Hi Tom, our catalogue customers, mostly small electronics shops and training labs, still lay glue beads by hand, and no two come out alike. I'd like us to build them a desktop dispensing robot with three straight axes. Plan on 300 a year, and aim for about £2,000 to build, without the dispenser. We have an ordinary machine and sheet metal shop with a welding bay and a few printers. The usual trade suppliers cover castings, mouldings, profiles, pressings, finishing, electronics and catalogue parts.

It needs 312 mm of travel across, 300 mm fore and aft and 100 mm up and down, at 500 mm/s on the level and 200 mm/s vertically. It should take 10 kg of work and 5 kg at the tool, and come back to a point within 0.05 mm. The tool is normally a 100 ml syringe, 34 mm across the barrel, with Luer needles. It's fed by the time-and-pressure dispenser we already resell, at up to 7 bar. People want to lean the syringe up to 40 degrees left or right without teaching every point again. The work comes on flat carrier plates, 244 by 398 mm and 6 mm thick, which must go in and out without tools and stay put during a run.

It lives on a crowded bench under a shelf, so keep the base within 600 by 600 mm, plugs included, and the robot under 600 mm high. The work and the syringe may swing out past the base. Two people have to lift it, so 50 kg at most with the dispenser. It runs on 110 to 230 V mains, and there's shop air at 5 to 7 bar. If the power fails, the tool mustn't drop onto the work. It also needs a stop button that takes the power off the motors. Glue will drip and get wiped up with solvent, so keep it out of the moving parts.

# The design

**Which axis carries what**

I start with who carries whom. An arm on a single column leaves the bench open, but over the same span and section a cantilever sags 16 times as much as a beam on two simple supports (L³/3 against L³/48). A travelling gantry keeps the work still, but every fore and aft move then drags the beam, both posts and the head, and both sides need driving. I choose a fixed beam on two posts, with the head running across it and the table running under it. The price is that the fixture swings 134 mm out in front of the fascia, which the brief allows.

I allow 3 m/s². The table, saddle and fixture come to an estimated 6.2 kg, so Y needs (6.2 + 10) × 3 = 49 N, say 58 N with friction. The head with its slide and holders is about 5.7 kg, so X needs (5.7 + 5) × 3 = 32 N, say 41 N. The lifted mass is 6.2 kg, so Z needs 6.2 × (9.8 + 3) = 79 N, say 85 N.

**Belts on the level, a screw for the lift**

A ball screw of 10 mm lead would turn at 3,000 rpm for 500 mm/s, where a stepper has little torque left. A 20-tooth pulley at 3 mm pitch moves 60 mm a turn and needs only 500 rpm. A NEMA 24 stepper with 1.65 N m gives 1.65 / 0.00955 = 173 N at the belt. I count on half of that, 85 N, against 58 N. At 6,400 microsteps a turn, one step is 0.0094 mm. Belts and steppers without encoders are also what the £2,000 pays for; servos on three axes would take a large share of it.

I set the belts to 85 N a strand. That puts 170 N on the motor shaft 18 mm from its flange, and the motor is rated for 190 N at 20 mm. X and Y share motor, pulley, idler, tensioner, belt clamp, rails and sensor, so there is one drive to learn and stock.

The lift is different. Its 0.55 N m motor on the same pulley would give 58 N, and the slide needs 85 N. Through a 12 × 10 ball screw it gives about 300 N, or 150 N at half torque, at 1,200 rpm for 200 mm/s. A ball screw runs backwards under load, so the motor carries a power-off brake. Its 1 N m is ten times the 0.1 N m that the loaded slide puts on the screw. The controller also closes it whenever the robot waits for loading or teaching.

I'd like the Z motor in line on top of the screw, but the head's top plate ends 506 mm above the bench. A 25 mm coupling, the 41 mm motor and the 29 mm brake would reach 601 mm. So the motor hangs behind the screw, over the beam, and a short belt joins the two. The head then ends at 536 mm.

**Rails, frame and twist**

Miniature 15 mm rails run on all axes, two each on X and Y and one on Z. With 10 kg at the end of the fixture, 200 mm out, the blocks 44 mm apart see 98 × (200 / 44 + 0.5) = 494 N a pair, and each is rated at 4.6 kN.

Fascia, side walls, Y bed, posts and beam spine are 6063 extrusions. At 300 a year the dies are soon paid for, and the profile brings ribs, gutters and screw bosses that would otherwise be milled from plate. The spine is about 1,750 mm² over 460 mm, or 2.2 kg. In steel it would be 6.3 kg, and the same choice across the frame would eat the 50 kg. The rail seats are extruded with stock and milled, each track with a shoulder for its reference rail. Dowels at the posts' feet and heads set X square to Y.

In bending, the spine's web sags about 0.005 mm under the loaded head. Twist is worse, because the section is open: 5 kg hung 160 mm in front of the rail seats could swing the needle about 0.1 mm. It does the same on every pass, so it costs accuracy more than repeatability.

Saddle, carriage, table, head plates and fixture pieces are milled from 6061. They need threads, bores and flat faces, and 300 to 600 of each doesn't justify casting tools. The fixture pieces are hard anodised, since carrier plates slide on them all day.

Each foot is rated at 40 kg. The worst case is 10 kg at the fixture's rear right corner, with the table back and the head and its 5 kg to the right. The 54 kg in all then lie about 65 mm to the right of the feet's middle and 110 mm behind it, and the rear right foot carries 54 / 4 × (1 + 65 / 226 + 110 / 197.5) = 25 kg. If the bench leaves the front right foot hanging, it takes the whole right side, 54 / 2 × (1 + 65 / 226) = 35 kg. A foot for 21 kg would be at its limit even with the work centred.

**Leaning the syringe, holding the plate**

A holder pivoted 100 mm above the needle tip would throw the tip 64 mm sideways at 40°. Instead each holder slides along a curved slot whose centre lies 6 mm below the tip, so the tip moves 6 × sin 40° = 3.9 mm sideways. Two screws in square nuts lock it, and the slot allows 45° each way when the other holder is off. A spare holder is parked upright on one screw, and takes a second screw when it's put to work.

The carrier plate lies in a shallow nest, 244.5 mm wide. Its front edge goes under two lips with 7 mm of height, and ball plungers in the rear stops, screwed forward to suit, take up the length. A small air cylinder pushes it against the fence, meeting a full-width plate after 12 of its 15 mm. The table moves only fore and aft, so the cylinder only has to keep the plate against the fence, with some 45 N. The front stops take the inertia one way. The other way, 10 × 3 = 30 N comes on the plungers' springs and on friction, and the springs have still to be chosen for it. The X travel carries the needle 4 mm past the nest's right edge.

What stands beside the carrier has to pass under the leaning holder. At 40°, with the needle down at the carrier, the needle tongue comes to 8.8 mm above it, and the bracket to 10.2 mm, as its lower corners are cut off by 12 mm. Cuts of 8 mm would leave only 7.6 mm. The cylinder is sunk 3 mm into the fixture, so its top is 7.5 mm above the carrier and its pad 6 mm. On the fixture's face it would stand 10.5 mm above the carrier and foul the holder. The fence is a single bar that stands 2.5 mm above the carrier; at 11.5 mm it would clear the hub of an upright syringe by only 1.5 mm.

**Drips, cables and stopping**

Decks and track cover are 1.5 mm stainless, which stands solvent without a coat. The saddle's uprights pass the cover with 2 mm to spare, and drips fall from its skirts into gutters outside the rails. Beam and head covers are folded steel, powder coated. Only the head's crown is pressed, because its facets meet at corners that folding would leave open.

X and Z wiring climbs the hollow right post. A cable chain behind the beam takes the Z wiring on to the head; its 50 mm bend radius and 16 mm height fill the 116 mm between shelf and head. The clamp's air tube rolls as a loop between a clip on the deck and one under the table.

The stop button drops a relay that cuts the mains ahead of the 48 V motor supply, and the brake closes. Polyurethane buffers stand 3 mm past each end of travel. A loaded table at 500 mm/s brings 2 J, squeezes its buffer an estimated 2.5 mm and loads the front plate with 2,300 N. The belt clamp still has 6 mm to the wheel when the buffer is first touched.

**Putting it together, and getting back in**

The Y track is built on its bed first, then plates, walls, fascia and cover go round it. Posts, spine and X drive follow. The Z unit is lined up on its screw at the bench and bolted to the carriage. The electrics sit on one tray that slides in wired from behind, and the frame's leads are plugged from above before the right deck goes on. Table, fixture and holders come last. To retension the Y belt, the fixture, table and cover come off, but the fascia stays.

**Check against the brief**

- Travel of 312, 300 and 100 mm: met. Fore and aft, the needle reaches only 300 mm of a 398 mm carrier, and leaves 58 mm at the front and 40 mm at the rear.
- Speeds with 10 and 5 kg: met on paper (58 of 85 N, 41 of 85 N, 85 of 150 N); motor torque at speed is to be tested.
- Return within 0.05 mm: to be tested, and the beam's twist with it.
- Syringe and 40° lean: met except for the last 3 mm beside the fence and 6 mm beside the clamp's pad, where the needle itself would touch them when it leans their way, with 45° both ways once the spare holder is off; the tip shifts 3.9 mm sideways and 1.4 mm down at 40°, so points need one common offset.
- Carrier plates without tools: met; holding during a run is to be tested.
- Base: met, 542 mm wide from the cable chain's loop to the stop button and 531 mm deep to the back of the mains connector; cables and hoses loop out farther behind. Height: met, 536 mm, or some 565 mm once the brake has moved.
- Mass: I budget 35 kg plus 1.6 kg for the dispenser. A tally of the pieces comes nearer 41 kg in all. Met either way, to be weighed.
- Mains, shop air and 7 bar feed: met by the bought units chosen, with supplies ordered for the full voltage range, though the feed can't exceed the shop's own pressure, and a shop with 5 bar needs a booster to reach 7. The model's cord has a Chinese GB 1002 plug; Britain needs BS 1363, and other countries their own.
- No drop: missed, because the brake holds the slide only as long as the Z belt does. Power off at the stop: met by the relay once the 48 V supply's capacitors have drained, which takes a time I still have to work out. Brake and relay are to be proved on each machine.
- Drips: the cover and the blocks' wipers are the only seals; to be tested. The powder coat and the polycarbonate of the display and start button must also be checked against the customers' solvents.
- £2,000: not costed, so not shown; the parts list and the machine hours must be priced before release. Belts, open-loop steppers, shared drives and extrusions serve it.
- 300 a year: the processes suit it.

There are some weak spots, all of them open, and the last must go first. The feet's harder rubber may pass more shake to the bench, which is to be measured with the table loaded. A needle that leans 40° towards the fence must keep 3 mm off it, and 6 mm off the clamp's pad on the other side. I have to ask whether beads run that near the edge; if they do, fence and pad must be cut lower. Lost steps go unnoticed until the next homing, so the controller must home and compare its count before each plate, or the motors need encoders. The brake holds the slide through the Z belt, so a torn belt would let it down, perhaps onto a hand. The brake must sit on the ball screw itself. On top of the screw, its 29 mm takes the head to 565 mm or a little more, still under 600, and the cover's top must come forward to clear its 50 mm width, as the screw's axis is only 23 mm behind the cover's front. How the brake is held above the belt pulley, the longer end of the screw and the way for its lead are still to be worked out.

The model that follows still has the brake on the motor, and no robot is released that way.

design.py (build123d, millimetres) builds the pieces and their assembly, and ends with product, the parts list, where each made piece names the folder of its shop programs. Part 1 of 4:

FILE: design.py
"""Desktop dispensing robot: belt-driven table (Y) and head (X), ball-screw slide (Z); X 312, Y 300, Z 100 mm."""
import math

from build123d import *


# Sheet, screws and dowels
SHEET, THICK_SHEET, THIN_SHEET, BEND_R = 1.5, 2, 1, 1.5
PITCH = {2.5: 0.45, 3: 0.5, 4: 0.7, 5: 0.8, 6: 1}  # ISO 261, coarse
CLEARANCE = {2.5: 2.9, 3: 3.4, 4: 4.5, 5: 5.5, 6: 6.6}  # ISO 273, medium
WASHER = {3: (3.2, 7, 0.5), 4: (4.3, 9, 0.8)}  # ISO 7089
SMALL_WASHER, TOOTHED_WASHER = (3.2, 6, 0.5), (4.3, 8, 0.5)  # ISO 7092 M3, DIN 6798 M4
SERRATED_WASHER = {3: (3.2, 5.5, 0.45), 5: (5.3, 9, 0.6)}  # they fit the counterbores, and bite through the coat to earth the frame
COUNTERBORE = {3: 6.5, 4: 8, 5: 9.5}  # for ISO 4762 heads
DOWEL_D, DOWEL_L, DOWEL_TIGHT, DOWEL_FREE, DOWEL_HOLE = 4, 12, 3.98, 4.02, 6.5  # ISO 2338, in reamed holes
CLINCH_HOLE, LEAD_IN, BEARING_PRESS = 4.2, 0.4, 0.01  # bearing seats N7

# Travels, and how far each axis stands from its middle
X_STROKE, Y_STROKE, Z_STROKE, OVERTRAVEL = 312, 300, 100, 3
X_POSE, Y_POSE, Z_POSE = -X_STROKE / 2, 6, 45

# Base
BASE_HALF, DECK_HALF, DECK_Z, SHOULDER_DROP = 246, 232, 120, 9
FRONT_Y, REAR_Y, END_T, END_SINK = 15, 480, 8, 5.6
FOOT_H, FOOT_D, FOOT_SEAT = 15, 30, 4.2
WALL_Z0, WALL_Z1, WALL_Y0, WALL_Y1 = FOOT_H, DECK_Z - SHEET, FRONT_Y + END_T, REAR_Y - END_T
WALL_T, SHELF_X, SHELF_T, LEDGE_X, LEDGE_T = 5, 190, 8, 210, 5  # the side wall's web and flanges
WALL_PORT_X, WALL_PORT_Z, PORT_BOSS = 239, (30, 95), 5
CHANNEL_HALF, NOTCH_Z = 72, 105
UPSTAND_HALF = 20  # carries the front buffer behind the Y cover's tab
FASCIA_T, FASCIA_Z0, FASCIA_Z1, FASCIA_SLOPE, FASCIA_HALF, FASCIA_FRONT_HALF = 12, 11, 117, 5, 244, 233
FASCIA_GAP_HALF, FASCIA_WALL, SEAM_Z, SEAM_END_X, SEAM_W, SEAM_DEEP = 84, 4.5, 105, 68, 1.5, 0.5
FASCIA_SCREWS = [(s * x, z) for s in (-1, 1) for x, z in ((92, 35), (205, 75))]
DECK_SIDE_SCREWS = [(227, y) for y in (59, 221, 383)]
DECK_END_SCREW_X = 99
FEET = [(226, 55), (226, 450)]  # the rear ones stand under the posts
FLOOR_SCREWS = [(226, y) for y in (32, 170, 300, 410)]
COVER_HALF, COVER_Z, COVER_SKIRT, COVER_LIP, COVER_TAB_HALF, COVER_TAB, COVER_SPACER = 62, 132, 11, 8, 51, 39, 4
COVER_SCREWS = [(-40, 99), (40, 99)]
COVER_NECK, COVER_SLOT, COVER_FLOAT = 3.4, 3.8, 0.3  # the front tab drops over two studs, so the cover lifts off with the fascia in place
EMERGENCY_AT, EMERGENCY_HOLE, EMERGENCY_NUT, EMERGENCY_DEEP = (55, 72), 22.3, 6, 47  # in the right wall beside the start button, IEC 60947-5-1

# Keypad and clamp valve on the right deck
KEYPAD_AT, KEYPAD_W, KEYPAD_L = (195, 115), 58, 182
KEYPAD_SCREWS = [(x, y) for x in (-23.5, 23.5) for y in (-85.5, 85.5)]
KEY_PITCH, KEY_SIZE, KEYS_Y, DISPLAY_Y, DISPLAY_SIZE, BUTTON_Y, BUTTON_HOLE = 20, 15, 4, 69, (25, 15), -66, 16.2
KEYPAD_TAIL, TAIL_HOLE, BUTTON_ROOM, BUTTON_STROKE = (-16, 40), 14, 26, 2
VALVE_AT, VALVE_SCREWS = (180, 382), [(0, -9), (0, 9)]

# Control tray
TRAY_HALF, TRAY_Y0, TRAY_Z, PANEL_TOP, PANEL_DIP, PANEL_Z = 218, 40, WALL_Z0 + LEDGE_T + SHEET, 99, 86, 53
WINDOW_TOP, WINDOW_DIP, WINDOW_DIP_HALF = 86, 76, 84
PANEL_SCREWS = [(x, 93) for x in (-205, -110, 110, 205)]
INLET_X, FAN_X, IO_X, SOCKET_X = -190, -122, 78, (-55, -20, 15)
SOCKET_PINS, PIN_CIRCLE, CONTACT_D = (6, 2, 4), 7, 1.5  # pendant, trigger and fixture: no plug enters another's socket
INLET_CUT, INLET_DEEP, INLET_SCREW, FAN_SIZE, FAN_T, FAN_PITCH = (27.5, 47.5), 24, 20, 60, 25, 50  # IEC 60320 C14
IO_CUT, IO_SCREW, SOCKET_HOLE = (56.8, 11.5), 31.75, 16.2  # D-sub 37, GX16
JACK_D, JACK_PITCH, JACK_H, JACK_STUD, JACK_HOLE = 2.85, 0.635, 4.5, 6, 3.1  # 4-40 UNC screw locks, IEC 60807-3
MOTOR_SUPPLY_AT, MOTOR_SUPPLY_SIZE, MOTOR_SUPPLY_HOLES = (-150, 270), (215, 115, 30), (150, 50)
LOGIC_SUPPLY_AT, LOGIC_SUPPLY_SIZE, LOGIC_SUPPLY_HOLES = (-158, 100), (99, 82, 30), (74, 62)
DRIVERS_AT, DRIVER_SIZE, DRIVER_HOLES = [(172, y) for y in (108, 233, 358)], (76, 118, 34), [(0, -55), (0, 55)]
FILTER_AT, RELAY_AT, EAR_HOLES, EARTH_AT = (-62, 395), (-62, 290), [(0, -27), (0, 27)], (-200, 412)
FILTER_SIZE, FILTER_TABS = (42, 25), {"load": -14, "line": 14}
RELAY_SIZE, RELAY_TABS = (34, 30), {"coil": -18, "hold": -12, "mirror": -6, "load": 8, "line": 18}
INLET_TABS, INLET_TAB_L, INLET_MOUTH_Y, INLET_PINS = [(6, 12), (-6, 12), (0, -13)], 8, -13.5, [(-7, -15), (7, -15), (0, -11)]  # live, neutral, earth
BOND_AT, TAG_T, TAG_L = (-160, 95), 0.8, 15
BOARD_AT, BOARD_L, BOARD_W, BOARD_T, BOARD_LIFT = (80, 320), 180, 92, 1.6, 8
BOARD_HOLES = [(x, y) for x in (-85, 0, 85) for y in (-41, 41)]
BOARD_SOCKETS = {  # middle of each keyed header
    "power": (-72, 39), "relay": (-52, 39), "fan": (-34, 39), "pendant": (16, 39), "dispense": (52, 39), "fixture": (69, 39),
    "y step": (-70, -39), "x step": (-52, -39), "z step": (-34, -39), "io": (82, 0),
    # the frame's leads are plugged from above, in the bay under the right deck
    "keypad": (-82, -21), "start": (-16, -39), "x home": (12, -39), "z home": (25, -39), "y home": (38, -39), "brake": (52, -39), "stop": (69, -39)}

# Posts and beam
POST_X, POST_Y, POST_W, POST_D, POST_R, POST_WALL, POST_HOLE = 214, 450, 45, 60, 4, 4, (15, 78)
POST_PORTS, POST_CORE, POST_THREAD, CABLE_WAY = [(x, y) for x in (-10.5, 10.5) for y in (-16, 16)], 4.5, 15, 20
POST_DOWELS, DOWEL_SLOT, POST_RELIEF, CABLE_WAY_X = [(-11, -25), (11, -25)], 2, 0.5, 221  # two in each foot, the first also in each head
BEAM_HALF, BEAM_Y0, BEAM_Y1, BEAM_Z0, BEAM_Z1, BEAM_CHAMFER, BEAM_MID = 238, 358, 486, 300, 413, 10, 352
SILL_TOP, HOOD_LIP, STRIP_HALF, STRIP_FLANGE = 308.5, 394, 28, 8
STRIP_SCREW_X, STRIP_SCREW_Z, AIR_ELBOW_X, AIR_ELBOW_HOLE = 226, 21, 211, 5.2
SPINE_HALF, SPINE_FOOT_T, SPINE_LIP, BEAM_END_T, BEAM_END_HALF, LUG_T, LUG_H = 230, 8, 20, 6, 50, 6, 9
SILL_SCREWS, SILL_Y1 = [(x, 412) for x in (-180, -60, 60, 120)], 418
HOOD_SCREW_Z, CAP_SCREWS = 38, [(y, z) for y in (378, 465) for z in (-25, 25)]
CHAIN_Y, CHAIN_W, CHAIN_H, CHAIN_END_L, CHAIN_HOLES = 500, 20, 16, 20, [(8, -5), (8, 5)]
CHAIN_SHELF_X, CHAIN_SHELF_Y, CHAIN_SHELF_SCREWS = (-190, 10), (462, 514), [(-170, 472), (-10, 472)]
GROMMET_HOLE, GROMMET_SLOT, HOOD_GROMMET, HEAD_GROMMET = 16, 14, (50, 321), (44, 472)

# Belt axes, in their own frame: x along the travel from its middle, z up from the rail seat
Y_MID, Y_SEAT_Z, X_MID, X_SEAT_Y = 232, 91, -15, 394
RAIL_W, RAIL_H, RAIL_PITCH, RAIL_END, RAIL_SINK, RAIL_Y, RAIL_HOLES, Z_RAIL_HOLES = 15, 10, 40, 7, 4.5, 32, 11, 6  # miniature 15
BLOCK_L, BLOCK_W, BLOCK_TOP, BLOCK_X, BLOCK_HOLES = 42, 32, 16, 22, [(x, y) for x in (-10, 10) for y in (-12.5, 12.5)]
WEB_TOP, WEB_BACK, RIB_IN, RIB_OUT, RAIL_SHOULDER, END_SCREW_Y, BED_DOWEL_Y, BED_WALL, BED_LIP = -6, -12, 20, 49, 2.5, 43, 70, 4, 84
BUFFER_D, BUFFER_H, Z_BUFFER_H, BUFFER_STUD, BUFFER_Z, BUFFER_POSTS = 15, 8, 6, 6, 20.5, (31, 30)  # the posts bridge from the far end plate, in Y and X
MOTOR_SIZE, Z_MOTOR_SIZE, MOTOR_WAIST, MOTOR_FLANGE, MOTOR_CAP, BRAKE_D, BRAKE_L = (60, 56), (56.4, 41), 37.4, 5, 14, 50, 29
MOTOR_PILOT, MOTOR_BORE, SHAFT, Z_SHAFT, SHAFT_FLAT = 38.1, 38.2, (8, 24), (6.35, 21), 0.5  # NEMA 24 on X and Y, NEMA 23 on Z
MOTOR_HOLES = [(x, y) for x in (-23.57, 23.57) for y in (-23.57, 23.57)]  # NEMA 23 and 24
BELT_PITCH, BELT_W, BELT_BACK, BELT_LAND, BELT_TOOTH, TEETH = 3, 9, 0.8, 0.38, 1.15, 20  # HTD 3M
PITCH_R = TEETH * BELT_PITCH / (2 * math.pi)
FLANGE_D, FLANGE_T, PULLEY_FACE, HUB_D, Z_HUB_D, HUB_L, PULLEY_GAP = 23, 1.2, 10.3, 16, 14, 7.5, 4
WHEEL_L = PULLEY_FACE + 2 * FLANGE_T
WHEEL_Z = WEB_BACK + PULLEY_GAP + HUB_L
BELT_Z = WHEEL_Z + WHEEL_L / 2
TRAVEL_ENDS, IDLER_PAST, MOTOR_PAST, SENSOR_PAST = (Y_STROKE / 2, X_STROKE / 2), 36, 42, 59
IDLER_X = [-end - IDLER_PAST for end in TRAVEL_ENDS]
MOTOR_X = [end + MOTOR_PAST for end in TRAVEL_ENDS]
SENSOR_X = [end + SENSOR_PAST for end in TRAVEL_ENDS]
IDLER_BEARING, FOOT_BEARING, TOP_BEARING = (5, 11, 5, 6.9), (6, 13, 5, 8.2), (8, 19, 6, 11.5)  # bore, outside, width, inner ring
PIN_D, PIN_HEAD, PIN_SINK, PIN_COLLAR, PIN_THREAD, SPACER_BORE = 4.98, (7.5, 1.2), (8, 1.5), 6.8, 7, 5.2
SLIDER_T, SLIDER_HALF, SLIDER_BACK, SLIDER_NOSE, SLIDER_LUG, SLIDER_LUG_H, SLIDER_SCREW_Y, TAKE_UP = 4.5, 18.5, -19, 10, 6.5, 14, 15, 5
TENSION_Z, TENSION_SINK = 3.5, 2.5
CLAMP_L, CLAMP_T, CLAMP_GROOVE, CLAMP_GROOVES = 37, 12, (2, 11, 1.2), 12
CLAMP_X = (MOTOR_PAST - IDLER_PAST) / 2  # at either buffer the clamp is 6 from the wheel; a crash squeezes the buffer 2.5
CLAMP_H = 2 * (BLOCK_TOP - BELT_Z)
CLAMP_CAP_SCREWS, CLAMP_SCREWS = [(x, y) for x in (-12, 12) for y in (-7, 7)], [(-6, -3), (6, -3)]
CARRIAGE_HALF, CARRIAGE_T = 48, 10
ARM_IN, ARM_OUT, ARM_SCREWS, ARM_DOWELS = 30, 40, [(x, y) for x in (-40, 40) for y in (-35, 35)], [(-26, 35), (26, 35)]
SADDLE_IN, SADDLE_OUT, WING_OUT, WING_T = 64, 70, 82, 12
SENSOR_WAY, Z_SENSOR_WAY, SENSOR_WAY_D = (226, 57), (27, 474), 8
SENSOR_HOLES, FLAG_REACH, FLAG_HOLES, FLAG_HOLE_Z = [(12, -3.5), (12, 3.5)], 16, (-8, -16), 20

# Head
HEAD_X = X_MID + X_POSE
HEAD_HALF, HEAD_Y0, HEAD_Y1, HEAD_Y2, HEAD_Z0, HEAD_Z1, HEAD_Z2, HEAD_CHAMFER = 59, 282, 355, 434, 262, 417, 536, 9
CROWN_H, HEAD_NOTCH_HALF, HEAD_NOTCH_Z, HEAD_SCREWS = 13, 22, 344, [(350, 335), (335, 499)]
HEAD_PLAY, HEAD_PAD = 1, 9  # felt washers fill the play between the folded cover and the plates
INNER_HALF = HEAD_HALF - SHEET - HEAD_PLAY
BACK_T, Z_MID, SCREW_Y, Z_BELT_SPAN, TOP_Z, TOP_T, TOP_NOSE = 10, 371, 305, 90, 492, 14, 14
Z_SEAT_Y = HEAD_Y1 - BACK_T
Z_SHOULDER, KEY_WAY = (4, 1.5), 7.5  # the rail's datum, and the way to the nut housing's screws
TOP_SCREW_X, TOP_DOWEL_X, FORK_HALF, FORK_Y, PRONG_SCREW_X = 42, 26, 30, 57, 48
RETAINER_SCREWS, RETAINER_SIZE, BEARING_LIP_D = [(x, y) for x in (-14, 14) for y in (-7, 7)], (38, 26), 16
BRACKET_SIZE, BRACKET_SCREWS = (90, 62, 6), [(x, y) for x in (-38, 38) for y in (-18, 18)]
SCREW_D, LEAD, NUT_D, NUT_BORE, NUT_L, NUT_FLANGE, NUT_PCD, LOCKNUT_H, Z_PULLEY_GAP = 12, 10, 24, 24.1, 40, (40, 30, 10), 32, 5.5, 6
BEARING_PROUD, FOOT_FLOAT = 0.3, 0.5  # the retainer bears on the top pair, and the screw's foot is free lengthwise
CLIP_D, CLIP_OUTSIDE, CLIP_T = 5, 11, 0.7  # DIN 6799
NUT_HOLES = [(NUT_PCD / 2 * math.cos(math.radians(a)), NUT_PCD / 2 * math.sin(math.radians(a))) for a in (45, 135, 225, 315)]
SLIDE_HALF, SLIDE_T, SLIDE_Z0, SLIDE_Z1, HOUSING_H, HOUSING_SCREWS = 22, 8, 288, 471, 19, [(x, z) for x in (-17, 17) for z in (456.5, 466)]
EAR_Z, EAR_H, EAR_OUT, Z_SENSOR_Y, Z_SENSOR_Z = 450, 7, 42, 44, 462
BRIDGE_Z, BRIDGE_T, BRIDGE_IN, BRIDGE_OUT, BRIDGE_NOSE = 329, 10, 24, 38, 11
NOSE_HALF, NOSE_Y, NOSE_TOP, NOSE_FOOT, NOSE_WALL = 19, 278, 332, 24, 11
NOSE_SCREWS = [(x, z) for x in (-12, 12) for z in (294, 306)]
SLIDE_FACE_Y = Z_SEAT_Y - BLOCK_TOP - SLIDE_T
SLIDE_MID = SLIDE_Z1 - HOUSING_H - BLOCK_X - BLOCK_L / 2  # the blocks end under the nut housing, clear of its screws
SLIDE_TOP = TOP_Z - Z_BUFFER_H - (Z_STROKE / 2 + OVERTRAVEL - Z_POSE)
LOW_BUFFER, HIGH_BUFFER = (-31, 20), (0, 24)  # from the ball screw; they meet the slide's ear and its top

# Arc plate, holders and syringe; heights count from the arc's centre
ARC_Z, ARC_R, ARC_IN, ARC_T, ARC_TIP, ARC_ROOT = 245, 90, 43, 10, (76, 36), (30, 20)
SLOT_R, SLOT_ANGLE, NUT_GROOVE, NUT_GROOVE_DEEP = 66, 55.5, 10.8, 6
SLIDING_NUT = (10, 10, 4)  # bears on 55 mm2 beside the slot
ARC_SCREWS = [(x, y) for x in (-13, 13) for y in (52, 81)]
LEFT_TILT, RIGHT_SHIFT = 28, 23
HOLDER_W, HOLDER_T, HOLDER_Y0, HOLDER_Y1, HOLDER_CORNER, LOCK_X, LOCK_Y = 40, 6, 26, 139, 12, 12, 65
RING_W, RING_T, RING_L, RING_CORNER, RING_SCREW_X, SYRINGE_OUT, THUMBSCREW_L = 42, 10, 52, 10, 14, 28, 20
TONGUE_T, TONGUE_W, TONGUE_STEP, TONGUE_EYE, TONGUE_HOLE, FUNNEL_D, FUNNEL_ANGLE = 5, 10, 2, 13, 6.2, 11, 60
TONGUE_TOP, FUNNEL_SLOPE = HOLDER_Y0 + TONGUE_STEP, math.tan(math.radians(FUNNEL_ANGLE / 2))
BARREL_D, BARREL_BORE, BARREL_Y0, BARREL_Y1, PISTON_Y, NEEDLE_Y, HUB_Y0, HUB_Y1, CAP_TOP = 34, 31, 48, 231, 176, 6, 19, 36, 256

# Table and fixture
TABLE_W, TABLE_L, TABLE_T, TABLE_Z, GRID, GRID_COUNT = 308, 268, 12, 135, 48, (7, 6)
TABLE_SCREWS, TABLE_DOWELS = [(x, y) for x in (-75, 75) for y in (-38, 38)], [(-75, 0), (75, 0)]
FIXTURE_X, FIXTURE_W, FIXTURE_L, FIXTURE_T, FIXTURE_NOTCH, NEST_X, NEST_DEEP = 24, 292, 412, 8, (114, 49), (-131.5, 113), 0.5
FIXTURE_DOWELS, FIXTURE_DOWEL_OUT, FIXTURE_DOWEL_DEEP, NEST_RELIEF = [(0, -100), (0, 100)], 3.5, 4, 9
FIXTURE_SINK_D, FIXTURE_SINK, GUIDE_SINK, EDGE_BREAK = 9.5, 5, 4.5, 0.8
FIXTURE_SCREWS = [(i * GRID / 2, j * GRID / 2) for i, j in ((1, 3), (-3, 1), (3, 1), (1, -1), (3, -1), (1, -3))]
STOP_X_MID, STOP_L, STOP_LEG, STOP_LIP, STOP_H, STOP_LIP_T, STOP_SCREW_X, REAR_STOP = 102, 78, 7, 23, 18, 3.5, 28, (13, 8)
GUIDE_AT, GUIDE_SIZE, GUIDE_SLOTS, GUIDE_SCREW_X = (132, 88), (25, 116, 8), (-6, 46), 129
FENCE_SIZE, FENCE_Y = (13, 304, 8), 17
FENCE_X = NEST_X[0] - FENCE_SIZE[0] / 2  # its face is the nest's left edge
FENCE_SCREW_Y = (-105, 95)
CYLINDER_AT, CYLINDER_SIZE, CYLINDER_SCREWS, CYLINDER_STROKE, PAD_OUT = (140, 3), (31, 28, 16), [(7, -6), (22, 6)], 15, 15
CYLINDER_SINK = 3  # into the fixture plate, so that the leaning holder passes over it
CLAMP_TRAVEL = CYLINDER_AT[0] - PAD_OUT - NEST_X[1]  # the pad meets work that fills the nest with 3 of its stroke to spare
DECK_CLIP_AT, TABLE_CLIP_AT, TUBE_LEG = (164, 216), (100, -42), 63  # the clamp's tube rolls between two clips, clear of the saddle and its slot
WORK_SENSOR_X, WORK_SENSOR_SCREWS = 119, (-7, 3)
WORK_EYE_X = NEST_X[1] - 5  # the sensor looks into the nest, inside the guides' reach
WORK_PLUG_AT, WORK_PLUG_L = (4, 11, 16.5), 24  # the plug points to the rear, so that it and its lead pass under the lowered slide

# Beside the robot
DISPENSER_AT, DISPENSER_SIZE, DISPENSER_FOOT = (-398, 328), (248, 190, 82), 8
GAUGE_AT, KNOB_AT, OUTLETS_AT, TOGGLES_AT, LAMP_AT, TIMER_AT = (-6, 51), (64, 48), [(-58, 28), (108, 28)], [(-91, 29), (108, 55)], (108, 77), (-88, 70)
DISPENSER_BUSHES, BUSH_L, TIMER_BODY = {10: [GAUGE_AT, KNOB_AT, *OUTLETS_AT], 6: [LAMP_AT, *TOGGLES_AT]}, 10, (30, 18)
UNION_AT, UNION_D, UNION_L = (268, 425, 168), 14, 44
AIR_PLUG_AT, TEE_AT, TEE_ARM, TUBE_IN, CLIP_AT = (-150, 545, 7), (-200, 545, 6.5), 20, 14, (224, 240)
WALL_PLUG_AT, CONNECTOR_L = (-70, 615, 14), 52

UP, DOWN, LEFT, RIGHT, FRONT, BACK = (0, 0, 1), (0, 0, -1), (-1, 0, 0), (1, 0, 0), (0, -1, 0), (0, 1, 0)
LOW, HIGH = (Align.CENTER, Align.CENTER, Align.MIN), (Align.CENTER, Align.CENTER, Align.MAX)
SIDES = (-1, 1)


# Features
def at(points, z, shift=(0, 0)):
    return [(x + shift[0], y + shift[1], z) for x, y in points]


def corners(width, length):
    return [(i * width / 2, j * length / 2) for i in SIDES for j in SIDES]


def both_sides(points):
    return [(s * x, y) for s in SIDES for x, y in points]


def seats(points, way=UP, frame=Location()):
    return [frame * Plane(p, z_dir=way).location for p in points]


def frame_at(origin, x_dir, z_dir):
    return Plane(origin, x_dir=x_dir, z_dir=z_dir).location


def area(x0, x1, y0, y1, r=0, mode=Mode.ADD):
    with Locations(((x0 + x1) / 2, (y0 + y1) / 2)):
        if r:
            RectangleRounded(abs(x1 - x0), abs(y1 - y0), r, mode=mode)
        else:
            Rectangle(abs(x1 - x0), abs(y1 - y0), mode=mode)


def circles(points, d, mode=Mode.ADD):
    with Locations(*points):
        Circle(d / 2, mode=mode)


def holes(points, d):
    circles(points, d, Mode.SUBTRACT)


def block(x0, x1, y0, y1, z0, z1, mode=Mode.ADD):
    with Locations(((x0 + x1) / 2, (y0 + y1) / 2, (z0 + z1) / 2)):
        Box(abs(x1 - x0), abs(y1 - y0), abs(z1 - z0), mode=mode)


def boss(points, way, d, height):
    with Locations(*seats(points, way)):
        Cylinder(d / 2, height, align=LOW)


def drill(points, way, d, depth):
    """Holes in a face that looks along way."""
    with Locations(*seats(points, way)):
        Cylinder(d / 2, depth, align=HIGH, mode=Mode.SUBTRACT)


def countersink(points, way, d, mouth):
    with Locations(*seats(points, way)):
        Cone(d / 2, mouth / 2, (mouth - d) / 2, align=HIGH, mode=Mode.SUBTRACT)


def seat_bore(points, way, d, depth):
    drill(points, way, d, depth)
    countersink(points, way, d, d + 2 * LEAD_IN)


def blind_tap(points, way, size, depth):
    drill(points, way, size - PITCH[size], depth + 3 * PITCH[size])
    drill(points, way, size, depth)


def blind_dowel(points, way, d=DOWEL_TIGHT, depth=DOWEL_HOLE):
    drill(points, way, DOWEL_D - 0.1, depth + 1.5)
    seat_bore(points, way, d, depth)


def counterbore(points, way, size, depth, sink=None):
    drill(points, way, CLEARANCE[size], depth)
    drill(points, way, COUNTERBORE[size], sink or size + 0.5)


def folded(points, t=SHEET):
    """Section of a bent sheet that lies to the left of the line through the points."""
    line = [Vector(p) for p in points]
    lefts = [(b - a).normalized().rotate(Axis.Z, 90) for a, b in zip(line, line[1:])]
    pairs = list(zip([lefts[0], *lefts], [*lefts, lefts[-1]]))
    other = [p + (a + b) * (t / (1 + a.dot(b))) for p, (a, b) in zip(line, pairs)]
    with BuildSketch() as section:
        Polygon(*line, *other[::-1], align=None)
        for p, q, (a, b) in list(zip(line, other, pairs))[1:-1]:
            inner, outer = (q, p) if a.cross(b).Z > 0 else (p, q)
            fillet(section.vertices().sort_by_distance(inner)[0], BEND_R)
            fillet(section.vertices().sort_by_distance(outer)[0], BEND_R + t)
    return section.sketch


def turned(*points):
    """Half section (radius, height) of a round piece."""
    with BuildSketch(Plane.XZ) as half:
        Polygon(*points, align=None)
    return half.sketch


def rail_holes(count):
    return [(k - (count - 1) / 2) * RAIL_PITCH for k in range(count)]


def block_screws(rails):
    return [(s * BLOCK_X + x, rail + y) for s in SIDES for rail in rails for x, y in BLOCK_HOLES]


# Base
def side_wall_section(side):
    inside, ledge, under = BASE_HALF - WALL_T, WALL_Z0 + LEDGE_T, WALL_Z1 - SHELF_T
    outline = [(LEDGE_X, WALL_Z0), (BASE_HALF, WALL_Z0), (BASE_HALF, WALL_Z1 - SHOULDER_DROP), (DECK_HALF, WALL_Z1), (SHELF_X, WALL_Z1),
               (SHELF_X, under), (inside - 6, under), (inside, under - 4), (inside, ledge), (LEDGE_X, ledge)]
    with BuildSketch() as section:
        Polygon(*[(side * x, z) for x, z in outline][::side], align=None)
        for z in WALL_PORT_Z:
            area(side * (WALL_PORT_X - PORT_BOSS), side * inside, z - PORT_BOSS, z + PORT_BOSS)
        fillet(section.vertices(), 1)
    return section.sketch


def side_wall(side):
    post = (side * POST_X, POST_Y)
    with BuildPart() as wall:
        extrude(Plane.XZ.offset(-WALL_Y1) * side_wall_section(side), WALL_Y1 - WALL_Y0)
        drill(at(POST_PORTS, WALL_Z1, post), UP, CLEARANCE[6], SHELF_T)
        seat_bore(at(POST_DOWELS, WALL_Z1, post), UP, DOWEL_FREE, SHELF_T)
        drill([(side * x, y, WALL_Z1) for x, y in DECK_SIDE_SCREWS], UP, 3, SHELF_T)
        drill(at([p for p in POST_PORTS if p[0] * side > 0], WALL_Z0, post), DOWN, 10.5, LEDGE_T)  # way for the post's screws and the driver
        drill([(side * x, y, WALL_Z0) for x, y in FEET], DOWN, 5, LEDGE_T)
        drill([(side * x, y, WALL_Z0) for x, y in FLOOR_SCREWS], DOWN, 4, LEDGE_T)
        for y, way in ((WALL_Y0, FRONT), (WALL_Y1, BACK)):
            blind_tap([(side * WALL_PORT_X, y, z) for z in WALL_PORT_Z], way, 5, 15)
        if side > 0:
            drill([(CABLE_WAY_X, POST_Y, WALL_Z1)], UP, CABLE_WAY, SHELF_T)
            drill([(BASE_HALF, *EMERGENCY_AT)], RIGHT, EMERGENCY_HOLE, WALL_T)
            drill(at(KEYPAD_SCREWS[2:], WALL_Z1, KEYPAD_AT), UP, 3, SHELF_T)
            with BuildSketch(Plane.XY.offset(WALL_Z1)):  # room for the start button
                with Locations((KEYPAD_AT[0] - BUTTON_ROOM / 2, KEYPAD_AT[1] + BUTTON_Y)):
                    SlotCenterToCenter(BUTTON_ROOM, BUTTON_ROOM)
            extrude(amount=-SHELF_T, mode=Mode.SUBTRACT)
    return wall.part


def make_left_wall():
    return side_wall(-1)


def make_right_wall():
    return side_wall(1)


WALL_SCREWS = [(s * WALL_PORT_X, z) for s in SIDES for z in WALL_PORT_Z]
BED_SCREWS, BED_DOWELS = both_sides([(END_SCREW_Y, Y_SEAT_Z + WEB_TOP)]), both_sides([(BED_DOWEL_Y, Y_SEAT_Z + WEB_TOP)])


def end_plate():
    """What the front and rear plates share: y is the height above the bench, z points out of the base."""
    half = [(BASE_HALF, WALL_Z0), (BASE_HALF, WALL_Z1 - SHOULDER_DROP), (DECK_HALF, WALL_Z1)]
    with BuildPart() as plate:
        with BuildSketch():
            Polygon(*half, *[(-x, y) for x, y in half[::-1]], align=None)
        extrude(amount=END_T)
        counterbore(at(WALL_SCREWS + BED_SCREWS, END_T), UP, 5, END_T, END_SINK)
        seat_bore(at(BED_DOWELS, 0), DOWN, DOWEL_FREE, END_T)
        drill(at(COVER_SCREWS, END_T), UP, 3, END_T)
        drill([(0, Y_SEAT_Z + BUFFER_Z, END_T)], UP, 5, END_T)
        blind_tap([(s * DECK_END_SCREW_X, WALL_Z1, END_T / 2) for s in SIDES], BACK, 3, 8)
    return plate.part


def make_front_plate():
    with BuildPart() as plate:
        add(end_plate())
        with BuildSketch():
            for s in SIDES:
                area(s * UPSTAND_HALF, s * CHANNEL_HALF, NOTCH_Z, DECK_Z + 10, 5)
        extrude(amount=END_T, mode=Mode.SUBTRACT)
        drill([(0, Y_SEAT_Z + TENSION_Z, END_T)], UP, CLEARANCE[4], END_T)  # with the Y cover lifted off, a spanner reaches the tension bolt from above
        counterbore(at(FASCIA_SCREWS, 0), DOWN, 4, END_T, 2)
    return plate.part


def make_rear_plate():
    half = [(TRAY_HALF + 1, 0), (TRAY_HALF + 1, WINDOW_TOP), (WINDOW_DIP_HALF, WINDOW_TOP), (WINDOW_DIP_HALF - 10, WINDOW_DIP)]
    with BuildPart() as plate:
        add(end_plate())
        with BuildSketch() as window:
            Polygon(*half, *[(-x, y) for x, y in half[::-1]], align=None)
            fillet(window.vertices(), 5)
        extrude(amount=END_T, mode=Mode.SUBTRACT)
        with BuildSketch():  # the posts stand on the walls alone
            for s in SIDES:
                area(s * (SHELF_X - 4), s * (BASE_HALF + 10), WALL_Z1 - POST_RELIEF, DECK_Z + 30, 11)
        extrude(amount=END_T, mode=Mode.SUBTRACT)
        drill(at([*PANEL_SCREWS, (-BOND_AT[0], BOND_AT[1])], END_T), UP, 4, END_T)
    return plate.part


def fascia_section():
    with BuildSketch() as section:
        Polygon((FASCIA_Z0, 0), (FASCIA_Z1, 0), (FASCIA_Z1 - FASCIA_SLOPE, FASCIA_T), (FASCIA_Z0, FASCIA_T), align=None)
    return section.sketch


def make_fascia():
    back = FASCIA_FRONT_HALF + FASCIA_T
    half = [(FASCIA_HALF, FASCIA_Z0), (FASCIA_HALF, FASCIA_Z1 - 7), (FASCIA_HALF - 10, FASCIA_Z1)]
    with BuildPart() as fascia:
        extrude(Plane.YZ * fascia_section(), back, both=True)
        with BuildSketch(Plane.XZ):  # mitred ends
            Polygon((-back, 0), (back, 0), (FASCIA_FRONT_HALF, FASCIA_T), (-FASCIA_FRONT_HALF, FASCIA_T), align=None)
        extrude(amount=-DECK_Z, mode=Mode.INTERSECT)
        with BuildSketch():
            Polygon(*half, *[(-x, y) for x, y in half[::-1]], align=None)
        extrude(amount=FASCIA_T, mode=Mode.INTERSECT)
        with BuildSketch():  # the middle pocket opens upward, for the Y cover's tab
            area(-FASCIA_GAP_HALF, FASCIA_GAP_HALF, FASCIA_Z0 + 6, DECK_Z + 10, 8)
            for s in SIDES:
                area(s * 100, s * 197, FASCIA_Z0 + 6, SEAM_Z - 4, 8)
        extrude(amount=FASCIA_T - FASCIA_WALL, mode=Mode.SUBTRACT)
        with BuildSketch(Plane.XY.offset(FASCIA_T)):
            with Locations(*both_sides([((SEAM_END_X + back) / 2, SEAM_Z)])):
                SlotCenterToCenter(back - SEAM_END_X, SEAM_W)
        extrude(amount=-SEAM_DEEP, mode=Mode.SUBTRACT)
        drill(at(both_sides([(SEAM_END_X, SEAM_Z)]), FASCIA_T), UP, 2.2, FASCIA_WALL)
        blind_tap(at(FASCIA_SCREWS, 0), DOWN, 4, 7.2)
    return fascia.part


DECK_SCREWS = DECK_SIDE_SCREWS + [(DECK_END_SCREW_X, FRONT_Y + END_T / 2), (DECK_END_SCREW_X, REAR_Y - END_T / 2)]
DECK_NUTS = at(KEYPAD_SCREWS[:2], 0, KEYPAD_AT) + at(VALVE_SCREWS, 0, VALVE_AT)


def deck(side):
    with BuildPart() as panel:
        with BuildSketch() as outline:
            area(side * CHANNEL_HALF, side * DECK_HALF, FRONT_Y, REAR_Y)
            area(side * (POST_X - POST_W / 2 - 0.5), side * BASE_HALF, POST_Y - POST_D / 2 - 0.5, REAR_Y, mode=Mode.SUBTRACT)
            fillet(outline.vertices(), 1)
            holes([(side * x, y) for x, y in DECK_SCREWS], CLEARANCE[3])
            if side > 0:
                holes(DECK_NUTS, CLINCH_HOLE)
                holes(at(KEYPAD_SCREWS[2:], 0, KEYPAD_AT), CLEARANCE[3])
                holes(at([(0, BUTTON_Y)], 0, KEYPAD_AT), BUTTON_ROOM)
                holes(at([KEYPAD_TAIL], 0, KEYPAD_AT), TAIL_HOLE)
        extrude(amount=SHEET)
    return panel.part


def make_left_deck():
    return deck(-1)


def make_right_deck():
    return deck(1)


def make_keypad_plate():
    with BuildPart() as plate:
        with BuildSketch():
            RectangleRounded(KEYPAD_W, KEYPAD_L, 3)
            holes(KEYPAD_SCREWS, CLEARANCE[3])
            holes([(0, BUTTON_Y)], BUTTON_HOLE)
            holes([KEYPAD_TAIL], TAIL_HOLE)
        extrude(amount=SHEET)
    return plate.part


def make_bottom_panel():
    with BuildPart() as panel:
        with BuildSketch():
            area(2 - BASE_HALF, BASE_HALF - 2, FRONT_Y, REAR_Y, 3)
            holes(both_sides(FEET), FOOT_D + 1)
            holes(both_sides(FLOOR_SCREWS), CLEARANCE[4])
            with Locations((0, WALL_Y0 + 22)), GridLocations(14, 1, 24, 1):  # air inlet
                SlotOverall(36, 4, rotation=90, mode=Mode.SUBTRACT)
        extrude(amount=THIN_SHEET)
    return panel.part


TRAY_NUTS = [p for place in DRIVERS_AT for p in at(DRIVER_HOLES, 0, place)] + at(EAR_HOLES, 0, FILTER_AT) + at(EAR_HOLES, 0, RELAY_AT)
BOARD_POSTS = [(BOARD_AT[0] - y, BOARD_AT[1] + x) for x, y in BOARD_HOLES]
INLET_SCREWS, IO_SCREWS = [(INLET_X + s * INLET_SCREW, PANEL_Z) for s in SIDES], [(IO_X + s * IO_SCREW, PANEL_Z) for s in SIDES]
FAN_SCREWS = [(FAN_X + x, PANEL_Z + z) for x, z in corners(FAN_PITCH, FAN_PITCH)]


def make_control_tray():
    under, outside = TRAY_Z - SHEET, REAR_Y + SHEET
    with BuildPart() as tray:
        extrude(Plane.YZ * folded([(TRAY_Y0, under), (outside, under), (outside, PANEL_TOP)]), TRAY_HALF, both=True)
        with BuildSketch(Plane.XY.offset(under)):
            circles(TRAY_NUTS + at(BOARD_POSTS, 0), CLINCH_HOLE)
            circles(at(corners(*MOTOR_SUPPLY_HOLES[::-1]), 0, MOTOR_SUPPLY_AT) + [EARTH_AT], CLEARANCE[4])
            circles(at(corners(*LOGIC_SUPPLY_HOLES), 0, LOGIC_SUPPLY_AT), CLEARANCE[3])
        extrude(amount=SHEET, mode=Mode.SUBTRACT)
        with BuildSketch(Plane.XZ.offset(-outside)):
            area(-COVER_HALF, COVER_HALF, PANEL_DIP, PANEL_TOP + 10, 3)
            circles(PANEL_SCREWS, CLEARANCE[4])
            circles(INLET_SCREWS + FAN_SCREWS, CLEARANCE[3])
            circles(IO_SCREWS, JACK_HOLE)
            circles([(x, PANEL_Z) for x in SOCKET_X], SOCKET_HOLE)
            with Locations((INLET_X, PANEL_Z)):
                RectangleRounded(*INLET_CUT, 1)
            with Locations((IO_X, PANEL_Z)):
                RectangleRounded(*IO_CUT, 1)
            for step, length in enumerate((30, 44, 50, 50, 50, 44, 30)):  # fan grille
                with Locations((FAN_X + 7 * (step - 3), PANEL_Z)):
                    SlotOverall(length, 4.5, rotation=90)
        extrude(amount=SHEET, mode=Mode.SUBTRACT)
    return tray.part


def make_motion_board():
    with BuildPart() as board:
        with BuildSketch():
            Rectangle(BOARD_L, BOARD_W)
            holes(BOARD_HOLES, 3.2)
        extrude(amount=BOARD_T)
    return board.part


COVER_END = (REAR_Y - FRONT_Y) / 2 + COVER_SPACER + SHEET


def make_y_cover():
    across = folded([(COVER_HALF, -COVER_SKIRT), (COVER_HALF, 0), (-COVER_HALF, 0), (-COVER_HALF, -COVER_SKIRT)])
    along = folded([(COVER_END, -COVER_TAB), (COVER_END, 0), (-COVER_END, 0), (-COVER_END, -COVER_TAB)])
    relief = SHEET + BEND_R + 0.5
    with BuildPart() as cover:
        extrude(Plane.XZ * across, COVER_END - relief, both=True)
        extrude(Plane.YZ * along, COVER_HALF - relief, both=True)
        for s in SIDES:
            block(s * COVER_TAB_HALF, s * (COVER_HALF - relief), -COVER_END, COVER_END, -COVER_TAB, -COVER_LIP, Mode.SUBTRACT)
        drill([(x, COVER_END, z - COVER_Z) for x, z in COVER_SCREWS], BACK, CLEARANCE[3], SHEET)
        with BuildSketch(Plane.XZ.offset(COVER_END)):  # open slots with a lead-in
            for x, z in COVER_SCREWS:
                with Locations((x, -COVER_TAB)):
                    SlotOverall(2 * (z - COVER_Z + COVER_TAB) + COVER_NECK, COVER_SLOT, rotation=90)
                    RegularPolygon(COVER_SLOT, 4)
        extrude(amount=-SHEET, mode=Mode.SUBTRACT)
    return cover.part


# Belt axes
def track_section(stock):
    """Web and rail ribs, with a shoulder for the reference rail; the seats are extruded with stock for milling."""
    with BuildSketch() as section:
        area(-RIB_OUT, RIB_OUT, WEB_BACK, WEB_TOP)
        for s in SIDES:
            area(s * RIB_IN, s * RIB_OUT, WEB_BACK, stock)
        area(-RIB_OUT, stock - RAIL_Y - RAIL_W / 2, WEB_BACK, RAIL_SHOULDER)
    return section.sketch


def track_holes(k, start, end):
    drill([(x, s * RAIL_Y, 0) for x in rail_holes(RAIL_HOLES) for s in SIDES] + at(SENSOR_HOLES, 0, (SENSOR_X[k], RAIL_Y)), UP, 3, -WEB_BACK)
    drill([(IDLER_X[k], s * SLIDER_SCREW_Y, WEB_TOP) for s in SIDES], UP, 3, WEB_TOP - WEB_BACK)
    drill(at(MOTOR_HOLES, 0, (MOTOR_X[k], 0)), UP, 4, -WEB_BACK)
    drill([(MOTOR_X[k], 0, WEB_TOP)], UP, MOTOR_BORE, WEB_TOP - WEB_BACK)
    for x, way in ((start, LEFT), (end, RIGHT)):
        blind_tap([(x, s * END_SCREW_Y, WEB_TOP) for s in SIDES], way, 5, 15)


def bed_section(stock=0):
    top = WALL_Z1 - Y_SEAT_Z
    with BuildSketch() as section:
        add(track_section(stock))
        for s in SIDES:  # gutter, dowel boss, wall, and the lip that carries the deck
            area(s * RIB_OUT, s * CHANNEL_HALF, WEB_BACK, WEB_TOP)
            area(s * (BED_DOWEL_Y - PORT_BOSS), s * CHANNEL_HALF, WEB_BACK, WEB_TOP + PORT_BOSS)
            area(s * CHANNEL_HALF, s * (CHANNEL_HALF + BED_WALL), WEB_BACK, top)
            area(s * CHANNEL_HALF, s * BED_LIP, top - BED_WALL, top)
        fillet([v for v in section.vertices() if not -0.5 < v.Y < RAIL_SHOULDER + 0.5], 0.6)
    return section.sketch


def make_y_bed():
    start, end = WALL_Y0 - Y_MID, WALL_Y1 - Y_MID
    with BuildPart() as bed:
        extrude(Plane.YZ.offset(start) * bed_section(), end - start)
        track_holes(0, start, end)
        drill([(*SENSOR_WAY, WEB_TOP)], UP, SENSOR_WAY_D, WEB_TOP - WEB_BACK)
        for x, way in ((start, LEFT), (end, RIGHT)):
            blind_dowel([(x, s * BED_DOWEL_Y, WEB_TOP) for s in SIDES], way)
    return bed.part


SPINE_UNDER = BEAM_Z0 + SHEET - BEAM_MID
SPINE_DOWELS = [(s * POST_X + POST_DOWELS[0][0], POST_Y + POST_DOWELS[0][1]) for s in SIDES]


def under_spine(points):
    return [(p[0] - X_MID, SPINE_UNDER, X_SEAT_Y - p[1]) for p in points]


def spine_section(stock=0):
    with BuildSketch() as section:
        add(track_section(stock))
        area(SPINE_UNDER, SPINE_UNDER + SPINE_FOOT_T, X_SEAT_Y - BEAM_Y1 + SHEET, RAIL_SHOULDER)
        area(RIB_OUT - 6, RIB_OUT, WEB_BACK - SPINE_LIP, WEB_BACK)
        fillet([v for v in section.vertices() if v.Y < -0.5], 0.6)
    return section.sketch


def make_beam_spine():
    start, end = -SPINE_HALF - X_MID, SPINE_HALF - X_MID
    with BuildPart() as spine:
        extrude(Plane.YZ.offset(start) * spine_section(), end - start)
        track_holes(1, start, end)
        for s in SIDES:
            drill(under_spine(at(POST_PORTS, 0, (s * POST_X, POST_Y))), FRONT, CLEARANCE[6], SPINE_FOOT_T)
        seat_bore(under_spine(SPINE_DOWELS[:1]), FRONT, DOWEL_FREE, SPINE_FOOT_T)  # a hole and a slot set X square to Y
        slot, notch = under_spine([SPINE_DOWELS[1], (SPINE_HALF, POST_Y)])
        with BuildSketch(Plane.XZ.offset(-SPINE_UNDER)):
            with Locations(slot[::2]):
                SlotCenterToCenter(DOWEL_SLOT, DOWEL_FREE)
            with Locations(notch[::2]):  # the cables pass beside the motor
                SlotCenterToCenter(2 * (SPINE_HALF - CABLE_WAY_X), CABLE_WAY)
        extrude(amount=-SPINE_FOOT_T, mode=Mode.SUBTRACT)
        drill(under_spine(SILL_SCREWS + CHAIN_SHELF_SCREWS), FRONT, 3, SPINE_FOOT_T)
    return spine.part


def carriage_holes():
    top = BLOCK_TOP + CARRIAGE_T
    counterbore(at(block_screws((-RAIL_Y, RAIL_Y)), top) + at(CLAMP_SCREWS, top, (CLAMP_X, 0)), UP, 3, CARRIAGE_T)
    blind_tap([(CARRIAGE_HALF, RAIL_Y + y, FLAG_HOLE_Z) for y in FLAG_HOLES], RIGHT, 3, 6)


def make_saddle():
    top = TABLE_Z - Y_SEAT_Z
    with BuildPart() as saddle:
        with BuildSketch(Plane.YZ):
            area(-SADDLE_OUT, SADDLE_OUT, BLOCK_TOP, BLOCK_TOP + CARRIAGE_T)
            for s in SIDES:
                area(s * SADDLE_IN, s * SADDLE_OUT, BLOCK_TOP, top)
                area(s * SADDLE_IN, s * WING_OUT, top - WING_T, top)
        extrude(amount=CARRIAGE_HALF, both=True)
        carriage_holes()
        drill([(y, x, top) for x, y in TABLE_SCREWS], UP, 5, WING_T)
        seat_bore([(y, x, top) for x, y in TABLE_DOWELS], UP, DOWEL_TIGHT, WING_T)
    return saddle.part


def make_x_carriage():
    top = X_SEAT_Y - HEAD_Y1
    with BuildPart() as carriage:
        with BuildSketch(Plane.YZ):
            area(-RIB_OUT, RIB_OUT, BLOCK_TOP, BLOCK_TOP + CARRIAGE_T)
            for s in SIDES:
                area(s * ARM_IN, s * ARM_OUT, BLOCK_TOP, top)
        extrude(amount=CARRIAGE_HALF, both=True)
        carriage_holes()
        blind_tap(at(ARM_SCREWS, top), UP, 5, 13)
        blind_dowel(at(ARM_DOWELS, top), UP)
    return carriage.part


def make_belt_clamp():
    """Its grooved face lies on z = 0, against the belt's teeth."""
    width, length, deep = CLAMP_GROOVE
    with BuildPart() as clamp:
        Box(CLAMP_L, CLAMP_H, CLAMP_T, align=HIGH)
        with BuildSketch():
            with GridLocations(BELT_PITCH, 1, CLAMP_GROOVES, 1):
                SlotOverall(length, width, rotation=90)
        extrude(amount=-deep, mode=Mode.SUBTRACT)
        blind_tap(at(CLAMP_CAP_SCREWS, 0), UP, 2.5, 6)
        blind_tap([(x, CLAMP_H / 2, BELT_LAND - PITCH_R - y) for x, y in CLAMP_SCREWS], BACK, 3, 7)
    return clamp.part


def make_clamp_cap():
    with BuildPart() as cap:
        with BuildSketch():
            RectangleRounded(CLAMP_L, CLAMP_H - 0.3, 2)
            holes(CLAMP_CAP_SCREWS, CLEARANCE[2.5])
        extrude(amount=THICK_SHEET)
    return cap.part


def make_tensioner():
    with BuildPart() as slider:
        with BuildSketch():
            area(SLIDER_BACK, SLIDER_NOSE, -SLIDER_HALF, SLIDER_HALF)
            with Locations(*[(0, s * SLIDER_SCREW_Y) for s in SIDES]):
                SlotCenterToCenter(TAKE_UP, CLEARANCE[3], mode=Mode.SUBTRACT)
        extrude(amount=SLIDER_T)
        block(SLIDER_BACK, SLIDER_BACK + SLIDER_LUG, -SLIDER_HALF / 2, SLIDER_HALF / 2, 0, SLIDER_LUG_H)
        boss([(0, 0, 0)], UP, PIN_COLLAR, WHEEL_Z - WEB_TOP)  # touches the inner ring only
        drill([(0, 0, 0)], DOWN, IDLER_BEARING[0], WHEEL_Z - WEB_TOP)
        drill([(0, 0, 0)], DOWN, *PIN_SINK)
        drill([(SLIDER_BACK, 0, TENSION_Z - WEB_TOP)], LEFT, 4, SLIDER_LUG)
    return slider.part


def idler_pin_profile():
    """The pin comes through the tensioner from below; its screw clamps tensioner, inner rings and spacer against its head."""
    r, (head, high), seat, top = PIN_D / 2, PIN_HEAD, PIN_SINK[1], WHEEL_Z - WEB_TOP + WHEEL_L - 0.5
    return [(r - 0.3, top), (r, top - 0.3), (r, seat), (head / 2, seat), (head / 2, seat - high)]


def make_idler_pin():
    profile = idler_pin_profile()
    with BuildPart() as pin:
        revolve(turned((0, profile[0][1]), *profile, (0, profile[-1][1])), Axis.Z)
        blind_tap([(0, 0, profile[0][1])], UP, 3, PIN_THREAD)
    return pin.part


def make_idler_spacer():
    with BuildPart() as spacer:
        Cylinder(PIN_COLLAR / 2, WHEEL_L - 2 * IDLER_BEARING[2], align=LOW)
        Hole(SPACER_BORE / 2)
    return spacer.part

def make_home_flag():
    """The foot lies on x = 0; the blade runs along x through the sensor's slot."""
    with BuildPart() as flag:
        extrude(Plane.XY.offset(RAIL_H + 1) * folded([(FLAG_REACH, SHEET / 2), (0, SHEET / 2), (0, FLAG_HOLES[1] - 4)]), FLAG_HOLE_Z + 3 - RAIL_H)
        block(-1, 5, FLAG_HOLES[1] - 5, 2, 0, BLOCK_TOP, Mode.SUBTRACT)
        drill([(0, y, FLAG_HOLE_Z) for y in FLAG_HOLES], LEFT, CLEARANCE[3], SHEET)
    return flag.part


# Posts and beam
def post_section():
    with BuildSketch() as hollow:
        Rectangle(POST_W - 2 * POST_WALL, CABLE_WAY + 1)
        Rectangle(10, POST_D - 2 * POST_WALL)
        fillet(hollow.vertices(), 3)
    with BuildSketch() as section:
        RectangleRounded(POST_W, POST_D, POST_R)
        add(hollow.sketch, mode=Mode.SUBTRACT)
        holes(POST_PORTS, POST_CORE)
    return section.sketch


def make_post():
    height = BEAM_Z0 + SHEET - WALL_Z1
    with BuildPart() as post:
        extrude(post_section(), height)
        blind_tap(at(POST_PORTS, 0), DOWN, 6, POST_THREAD)
        blind_tap(at(POST_PORTS, height), UP, 6, POST_THREAD)
        blind_dowel(at(POST_DOWELS, 0), DOWN)
        blind_dowel(at(POST_DOWELS[:1], height), UP)
        blind_tap([(POST_HOLE[0], -POST_D / 2, POST_HOLE[1])], FRONT, 3, 6)
    return post.part


def make_beam_end():
    """x runs back from the rail seat, y along the beam's height; the spine meets z = 0."""
    front, rear, lug = BEAM_Y0 + SHEET - X_SEAT_Y, BEAM_Y1 - SHEET - X_SEAT_Y, STRIP_SCREW_Z + 3.5
    with BuildPart() as plate:
        with BuildSketch() as outline:
            area(front + LUG_T, rear, -BEAM_END_HALF, BEAM_END_HALF, 2)
            area(front, 0, -lug, lug)
            fillet([v for v in outline.vertices() if front < v.X and abs(v.Y) < lug + 1], 3)
        extrude(amount=BEAM_END_T)
        block(front, front + LUG_T, -lug, lug, -LUG_H, 0)
        spine_screws = [(-WEB_TOP, s * END_SCREW_Y, BEAM_END_T) for s in SIDES]
        drill(spine_screws, UP, CLEARANCE[5], BEAM_END_T)
        countersink(spine_screws, UP, CLEARANCE[5], 11.2)  # ISO 10642 M5
        counterbore([(-TENSION_Z, 0, BEAM_END_T)], UP, 4, BEAM_END_T, TENSION_SINK)
        drill([(-BUFFER_Z, 0, BEAM_END_T)], UP, 5, BEAM_END_T)
        drill(at(CAP_SCREWS, BEAM_END_T, (-X_SEAT_Y, 0)), UP, 3, BEAM_END_T)
        drill([(front, s * STRIP_SCREW_Z, STRIP_SCREW_X - SPINE_HALF) for s in SIDES], LEFT, 3, LUG_T)
        blind_tap([(rear, s * HOOD_SCREW_Z, BEAM_END_T / 2) for s in SIDES], RIGHT, 3, 8)
    return plate.part


def make_beam_cap():
    front, rear, low, top, c = BEAM_Y0 + SHEET, BEAM_Y1 - SHEET, BEAM_Z0 + SHEET + 0.2, BEAM_Z1 - SHEET, BEAM_CHAMFER - 0.5
    with BuildPart() as cap:
        with BuildSketch():
            with Locations((-X_SEAT_Y, -BEAM_MID)):
                Polygon((front + 2, low), (rear - 0.2, low), (rear - 0.2, top - c), (rear - c, top), (front + c, top), (front + 0.2, top - c), (front + 0.2, low + 2), align=None)
                area(BEAM_Y0, front + 2, SILL_TOP + 0.3, HOOD_LIP - 0.3)
            holes(at(CAP_SCREWS, 0, (-X_SEAT_Y, 0)), CLEARANCE[3])
        extrude(amount=THICK_SHEET)
    return cap.part


AIR_ELBOW_AT, AIR_ELBOW_WAY = (AIR_ELBOW_X, BEAM_CHAMFER / 2, BEAM_Z1 - BEAM_Z0 - BEAM_CHAMFER / 2), (0, -1, 1)
HOOD_SCREWS = [(i * (SPINE_HALF + BEAM_END_T / 2), BEAM_Y1 - BEAM_Y0, BEAM_MID - BEAM_Z0 + j * HOOD_SCREW_Z) for i in SIDES for j in SIDES]


def make_beam_hood():
    deep, high, c = BEAM_Y1 - BEAM_Y0, BEAM_Z1 - BEAM_Z0, BEAM_CHAMFER
    with BuildPart() as hood:
        extrude(Plane.YZ * folded([(deep, 2), (deep, high - c), (deep - c, high), (c, high), (0, high - c), (0, HOOD_LIP - BEAM_Z0)]), BEAM_HALF, both=True)
        drill(HOOD_SCREWS, BACK, CLEARANCE[3], SHEET)
        x, z = HOOD_GROMMET[0], HOOD_GROMMET[1] - BEAM_Z0
        drill([(x, deep, z)], BACK, GROMMET_HOLE, SHEET)
        block(x - GROMMET_SLOT / 2, x + GROMMET_SLOT / 2, deep - SHEET, deep, 0, z, Mode.SUBTRACT)  # the hood lifts off its cables
        drill([AIR_ELBOW_AT], AIR_ELBOW_WAY, AIR_ELBOW_HOLE, SHEET)
    return hood.part


def make_beam_sill():
    with BuildPart() as sill:
        extrude(Plane.YZ * folded([(0, SILL_TOP - BEAM_Z0), (0, 0), (SILL_Y1 - BEAM_Y0, 0)]), BEAM_HALF, both=True)
        drill(at(SILL_SCREWS, 0, (0, -BEAM_Y0)), DOWN, CLEARANCE[3], SHEET)
    return sill.part


STRIP_SCREWS = [(x, 0, z) for x, z in corners(2 * STRIP_SCREW_X, 2 * STRIP_SCREW_Z)]


def make_front_strip():
    section = folded([(STRIP_FLANGE - 1, STRIP_HALF), (0, STRIP_HALF), (0, -STRIP_HALF), (STRIP_FLANGE - 1, -STRIP_HALF)])
    with BuildPart() as strip:
        extrude(Plane.YZ * section, BEAM_HALF - THICK_SHEET - 0.5, both=True)
        drill(STRIP_SCREWS, FRONT, CLEARANCE[3], SHEET)
    return strip.part


def make_chain_shelf():
    (x0, x1), (y0, y1) = CHAIN_SHELF_X, CHAIN_SHELF_Y
    with BuildPart() as shelf:
        extrude(Plane.YZ.offset(x0) * folded([(y0 - CHAIN_Y, 0), (y1 - CHAIN_Y, 0), (y1 - CHAIN_Y, CHAIN_H)]), x1 - x0)
        drill(at(CHAIN_SHELF_SCREWS, 0, (0, -CHAIN_Y)), DOWN, CLEARANCE[3], SHEET)
        drill(at(CHAIN_HOLES, 0, (X_MID, 0)), DOWN, CLINCH_HOLE, SHEET)
    return shelf.part


# Head
def make_z_back_plate():
    """x runs up from the middle of the Z rail; the rail lies on z = 0."""
    foot, top, arms = rail_holes(Z_RAIL_HOLES)[0] - RAIL_END, TOP_Z - Z_MID, BEAM_MID - Z_MID
    with BuildPart() as plate:
        block(foot, top, -INNER_HALF, INNER_HALF, -BACK_T, 0)
        block(foot, top, -RAIL_W / 2 - Z_SHOULDER[0], -RAIL_W / 2, 0, Z_SHOULDER[1])
        drill([(z - Z_MID, x, 0) for x, z in HOUSING_SCREWS], UP, KEY_WAY, BACK_T)
        drill([(x, 0, 0) for x in rail_holes(Z_RAIL_HOLES)] + at(SENSOR_HOLES, 0, (Z_SENSOR_Z - Z_MID, Z_SENSOR_Y)), UP, 3, BACK_T)
        drill([(Z_SENSOR_WAY[1] - Z_MID, Z_SENSOR_WAY[0], 0)], UP, SENSOR_WAY_D, BACK_T)
        counterbore([(arms + y, x, 0) for x, y in ARM_SCREWS], UP, 5, BACK_T)
        seat_bore([(arms + y, x, -BACK_T) for x, y in ARM_DOWELS], DOWN, DOWEL_FREE, BACK_T)
        counterbore([(BRIDGE_Z + BRIDGE_T / 2 - Z_MID, s * (BRIDGE_IN + BRIDGE_OUT) / 2, -BACK_T) for s in SIDES], DOWN, 4, BACK_T)
        blind_tap([(top, s * TOP_SCREW_X, -BACK_T / 2) for s in SIDES], RIGHT, 5, 13)
        blind_dowel([(top, s * TOP_DOWEL_X, -BACK_T / 2) for s in SIDES], RIGHT)
        for s in SIDES:
            blind_tap([(HEAD_SCREWS[0][1] - Z_MID, s * INNER_HALF, Z_SEAT_Y - HEAD_SCREWS[0][0])], (0, s, 0), 3, 8)
    return plate.part


TOP_SEAT_Y = HEAD_Y1 - BACK_T / 2 - SCREW_Y
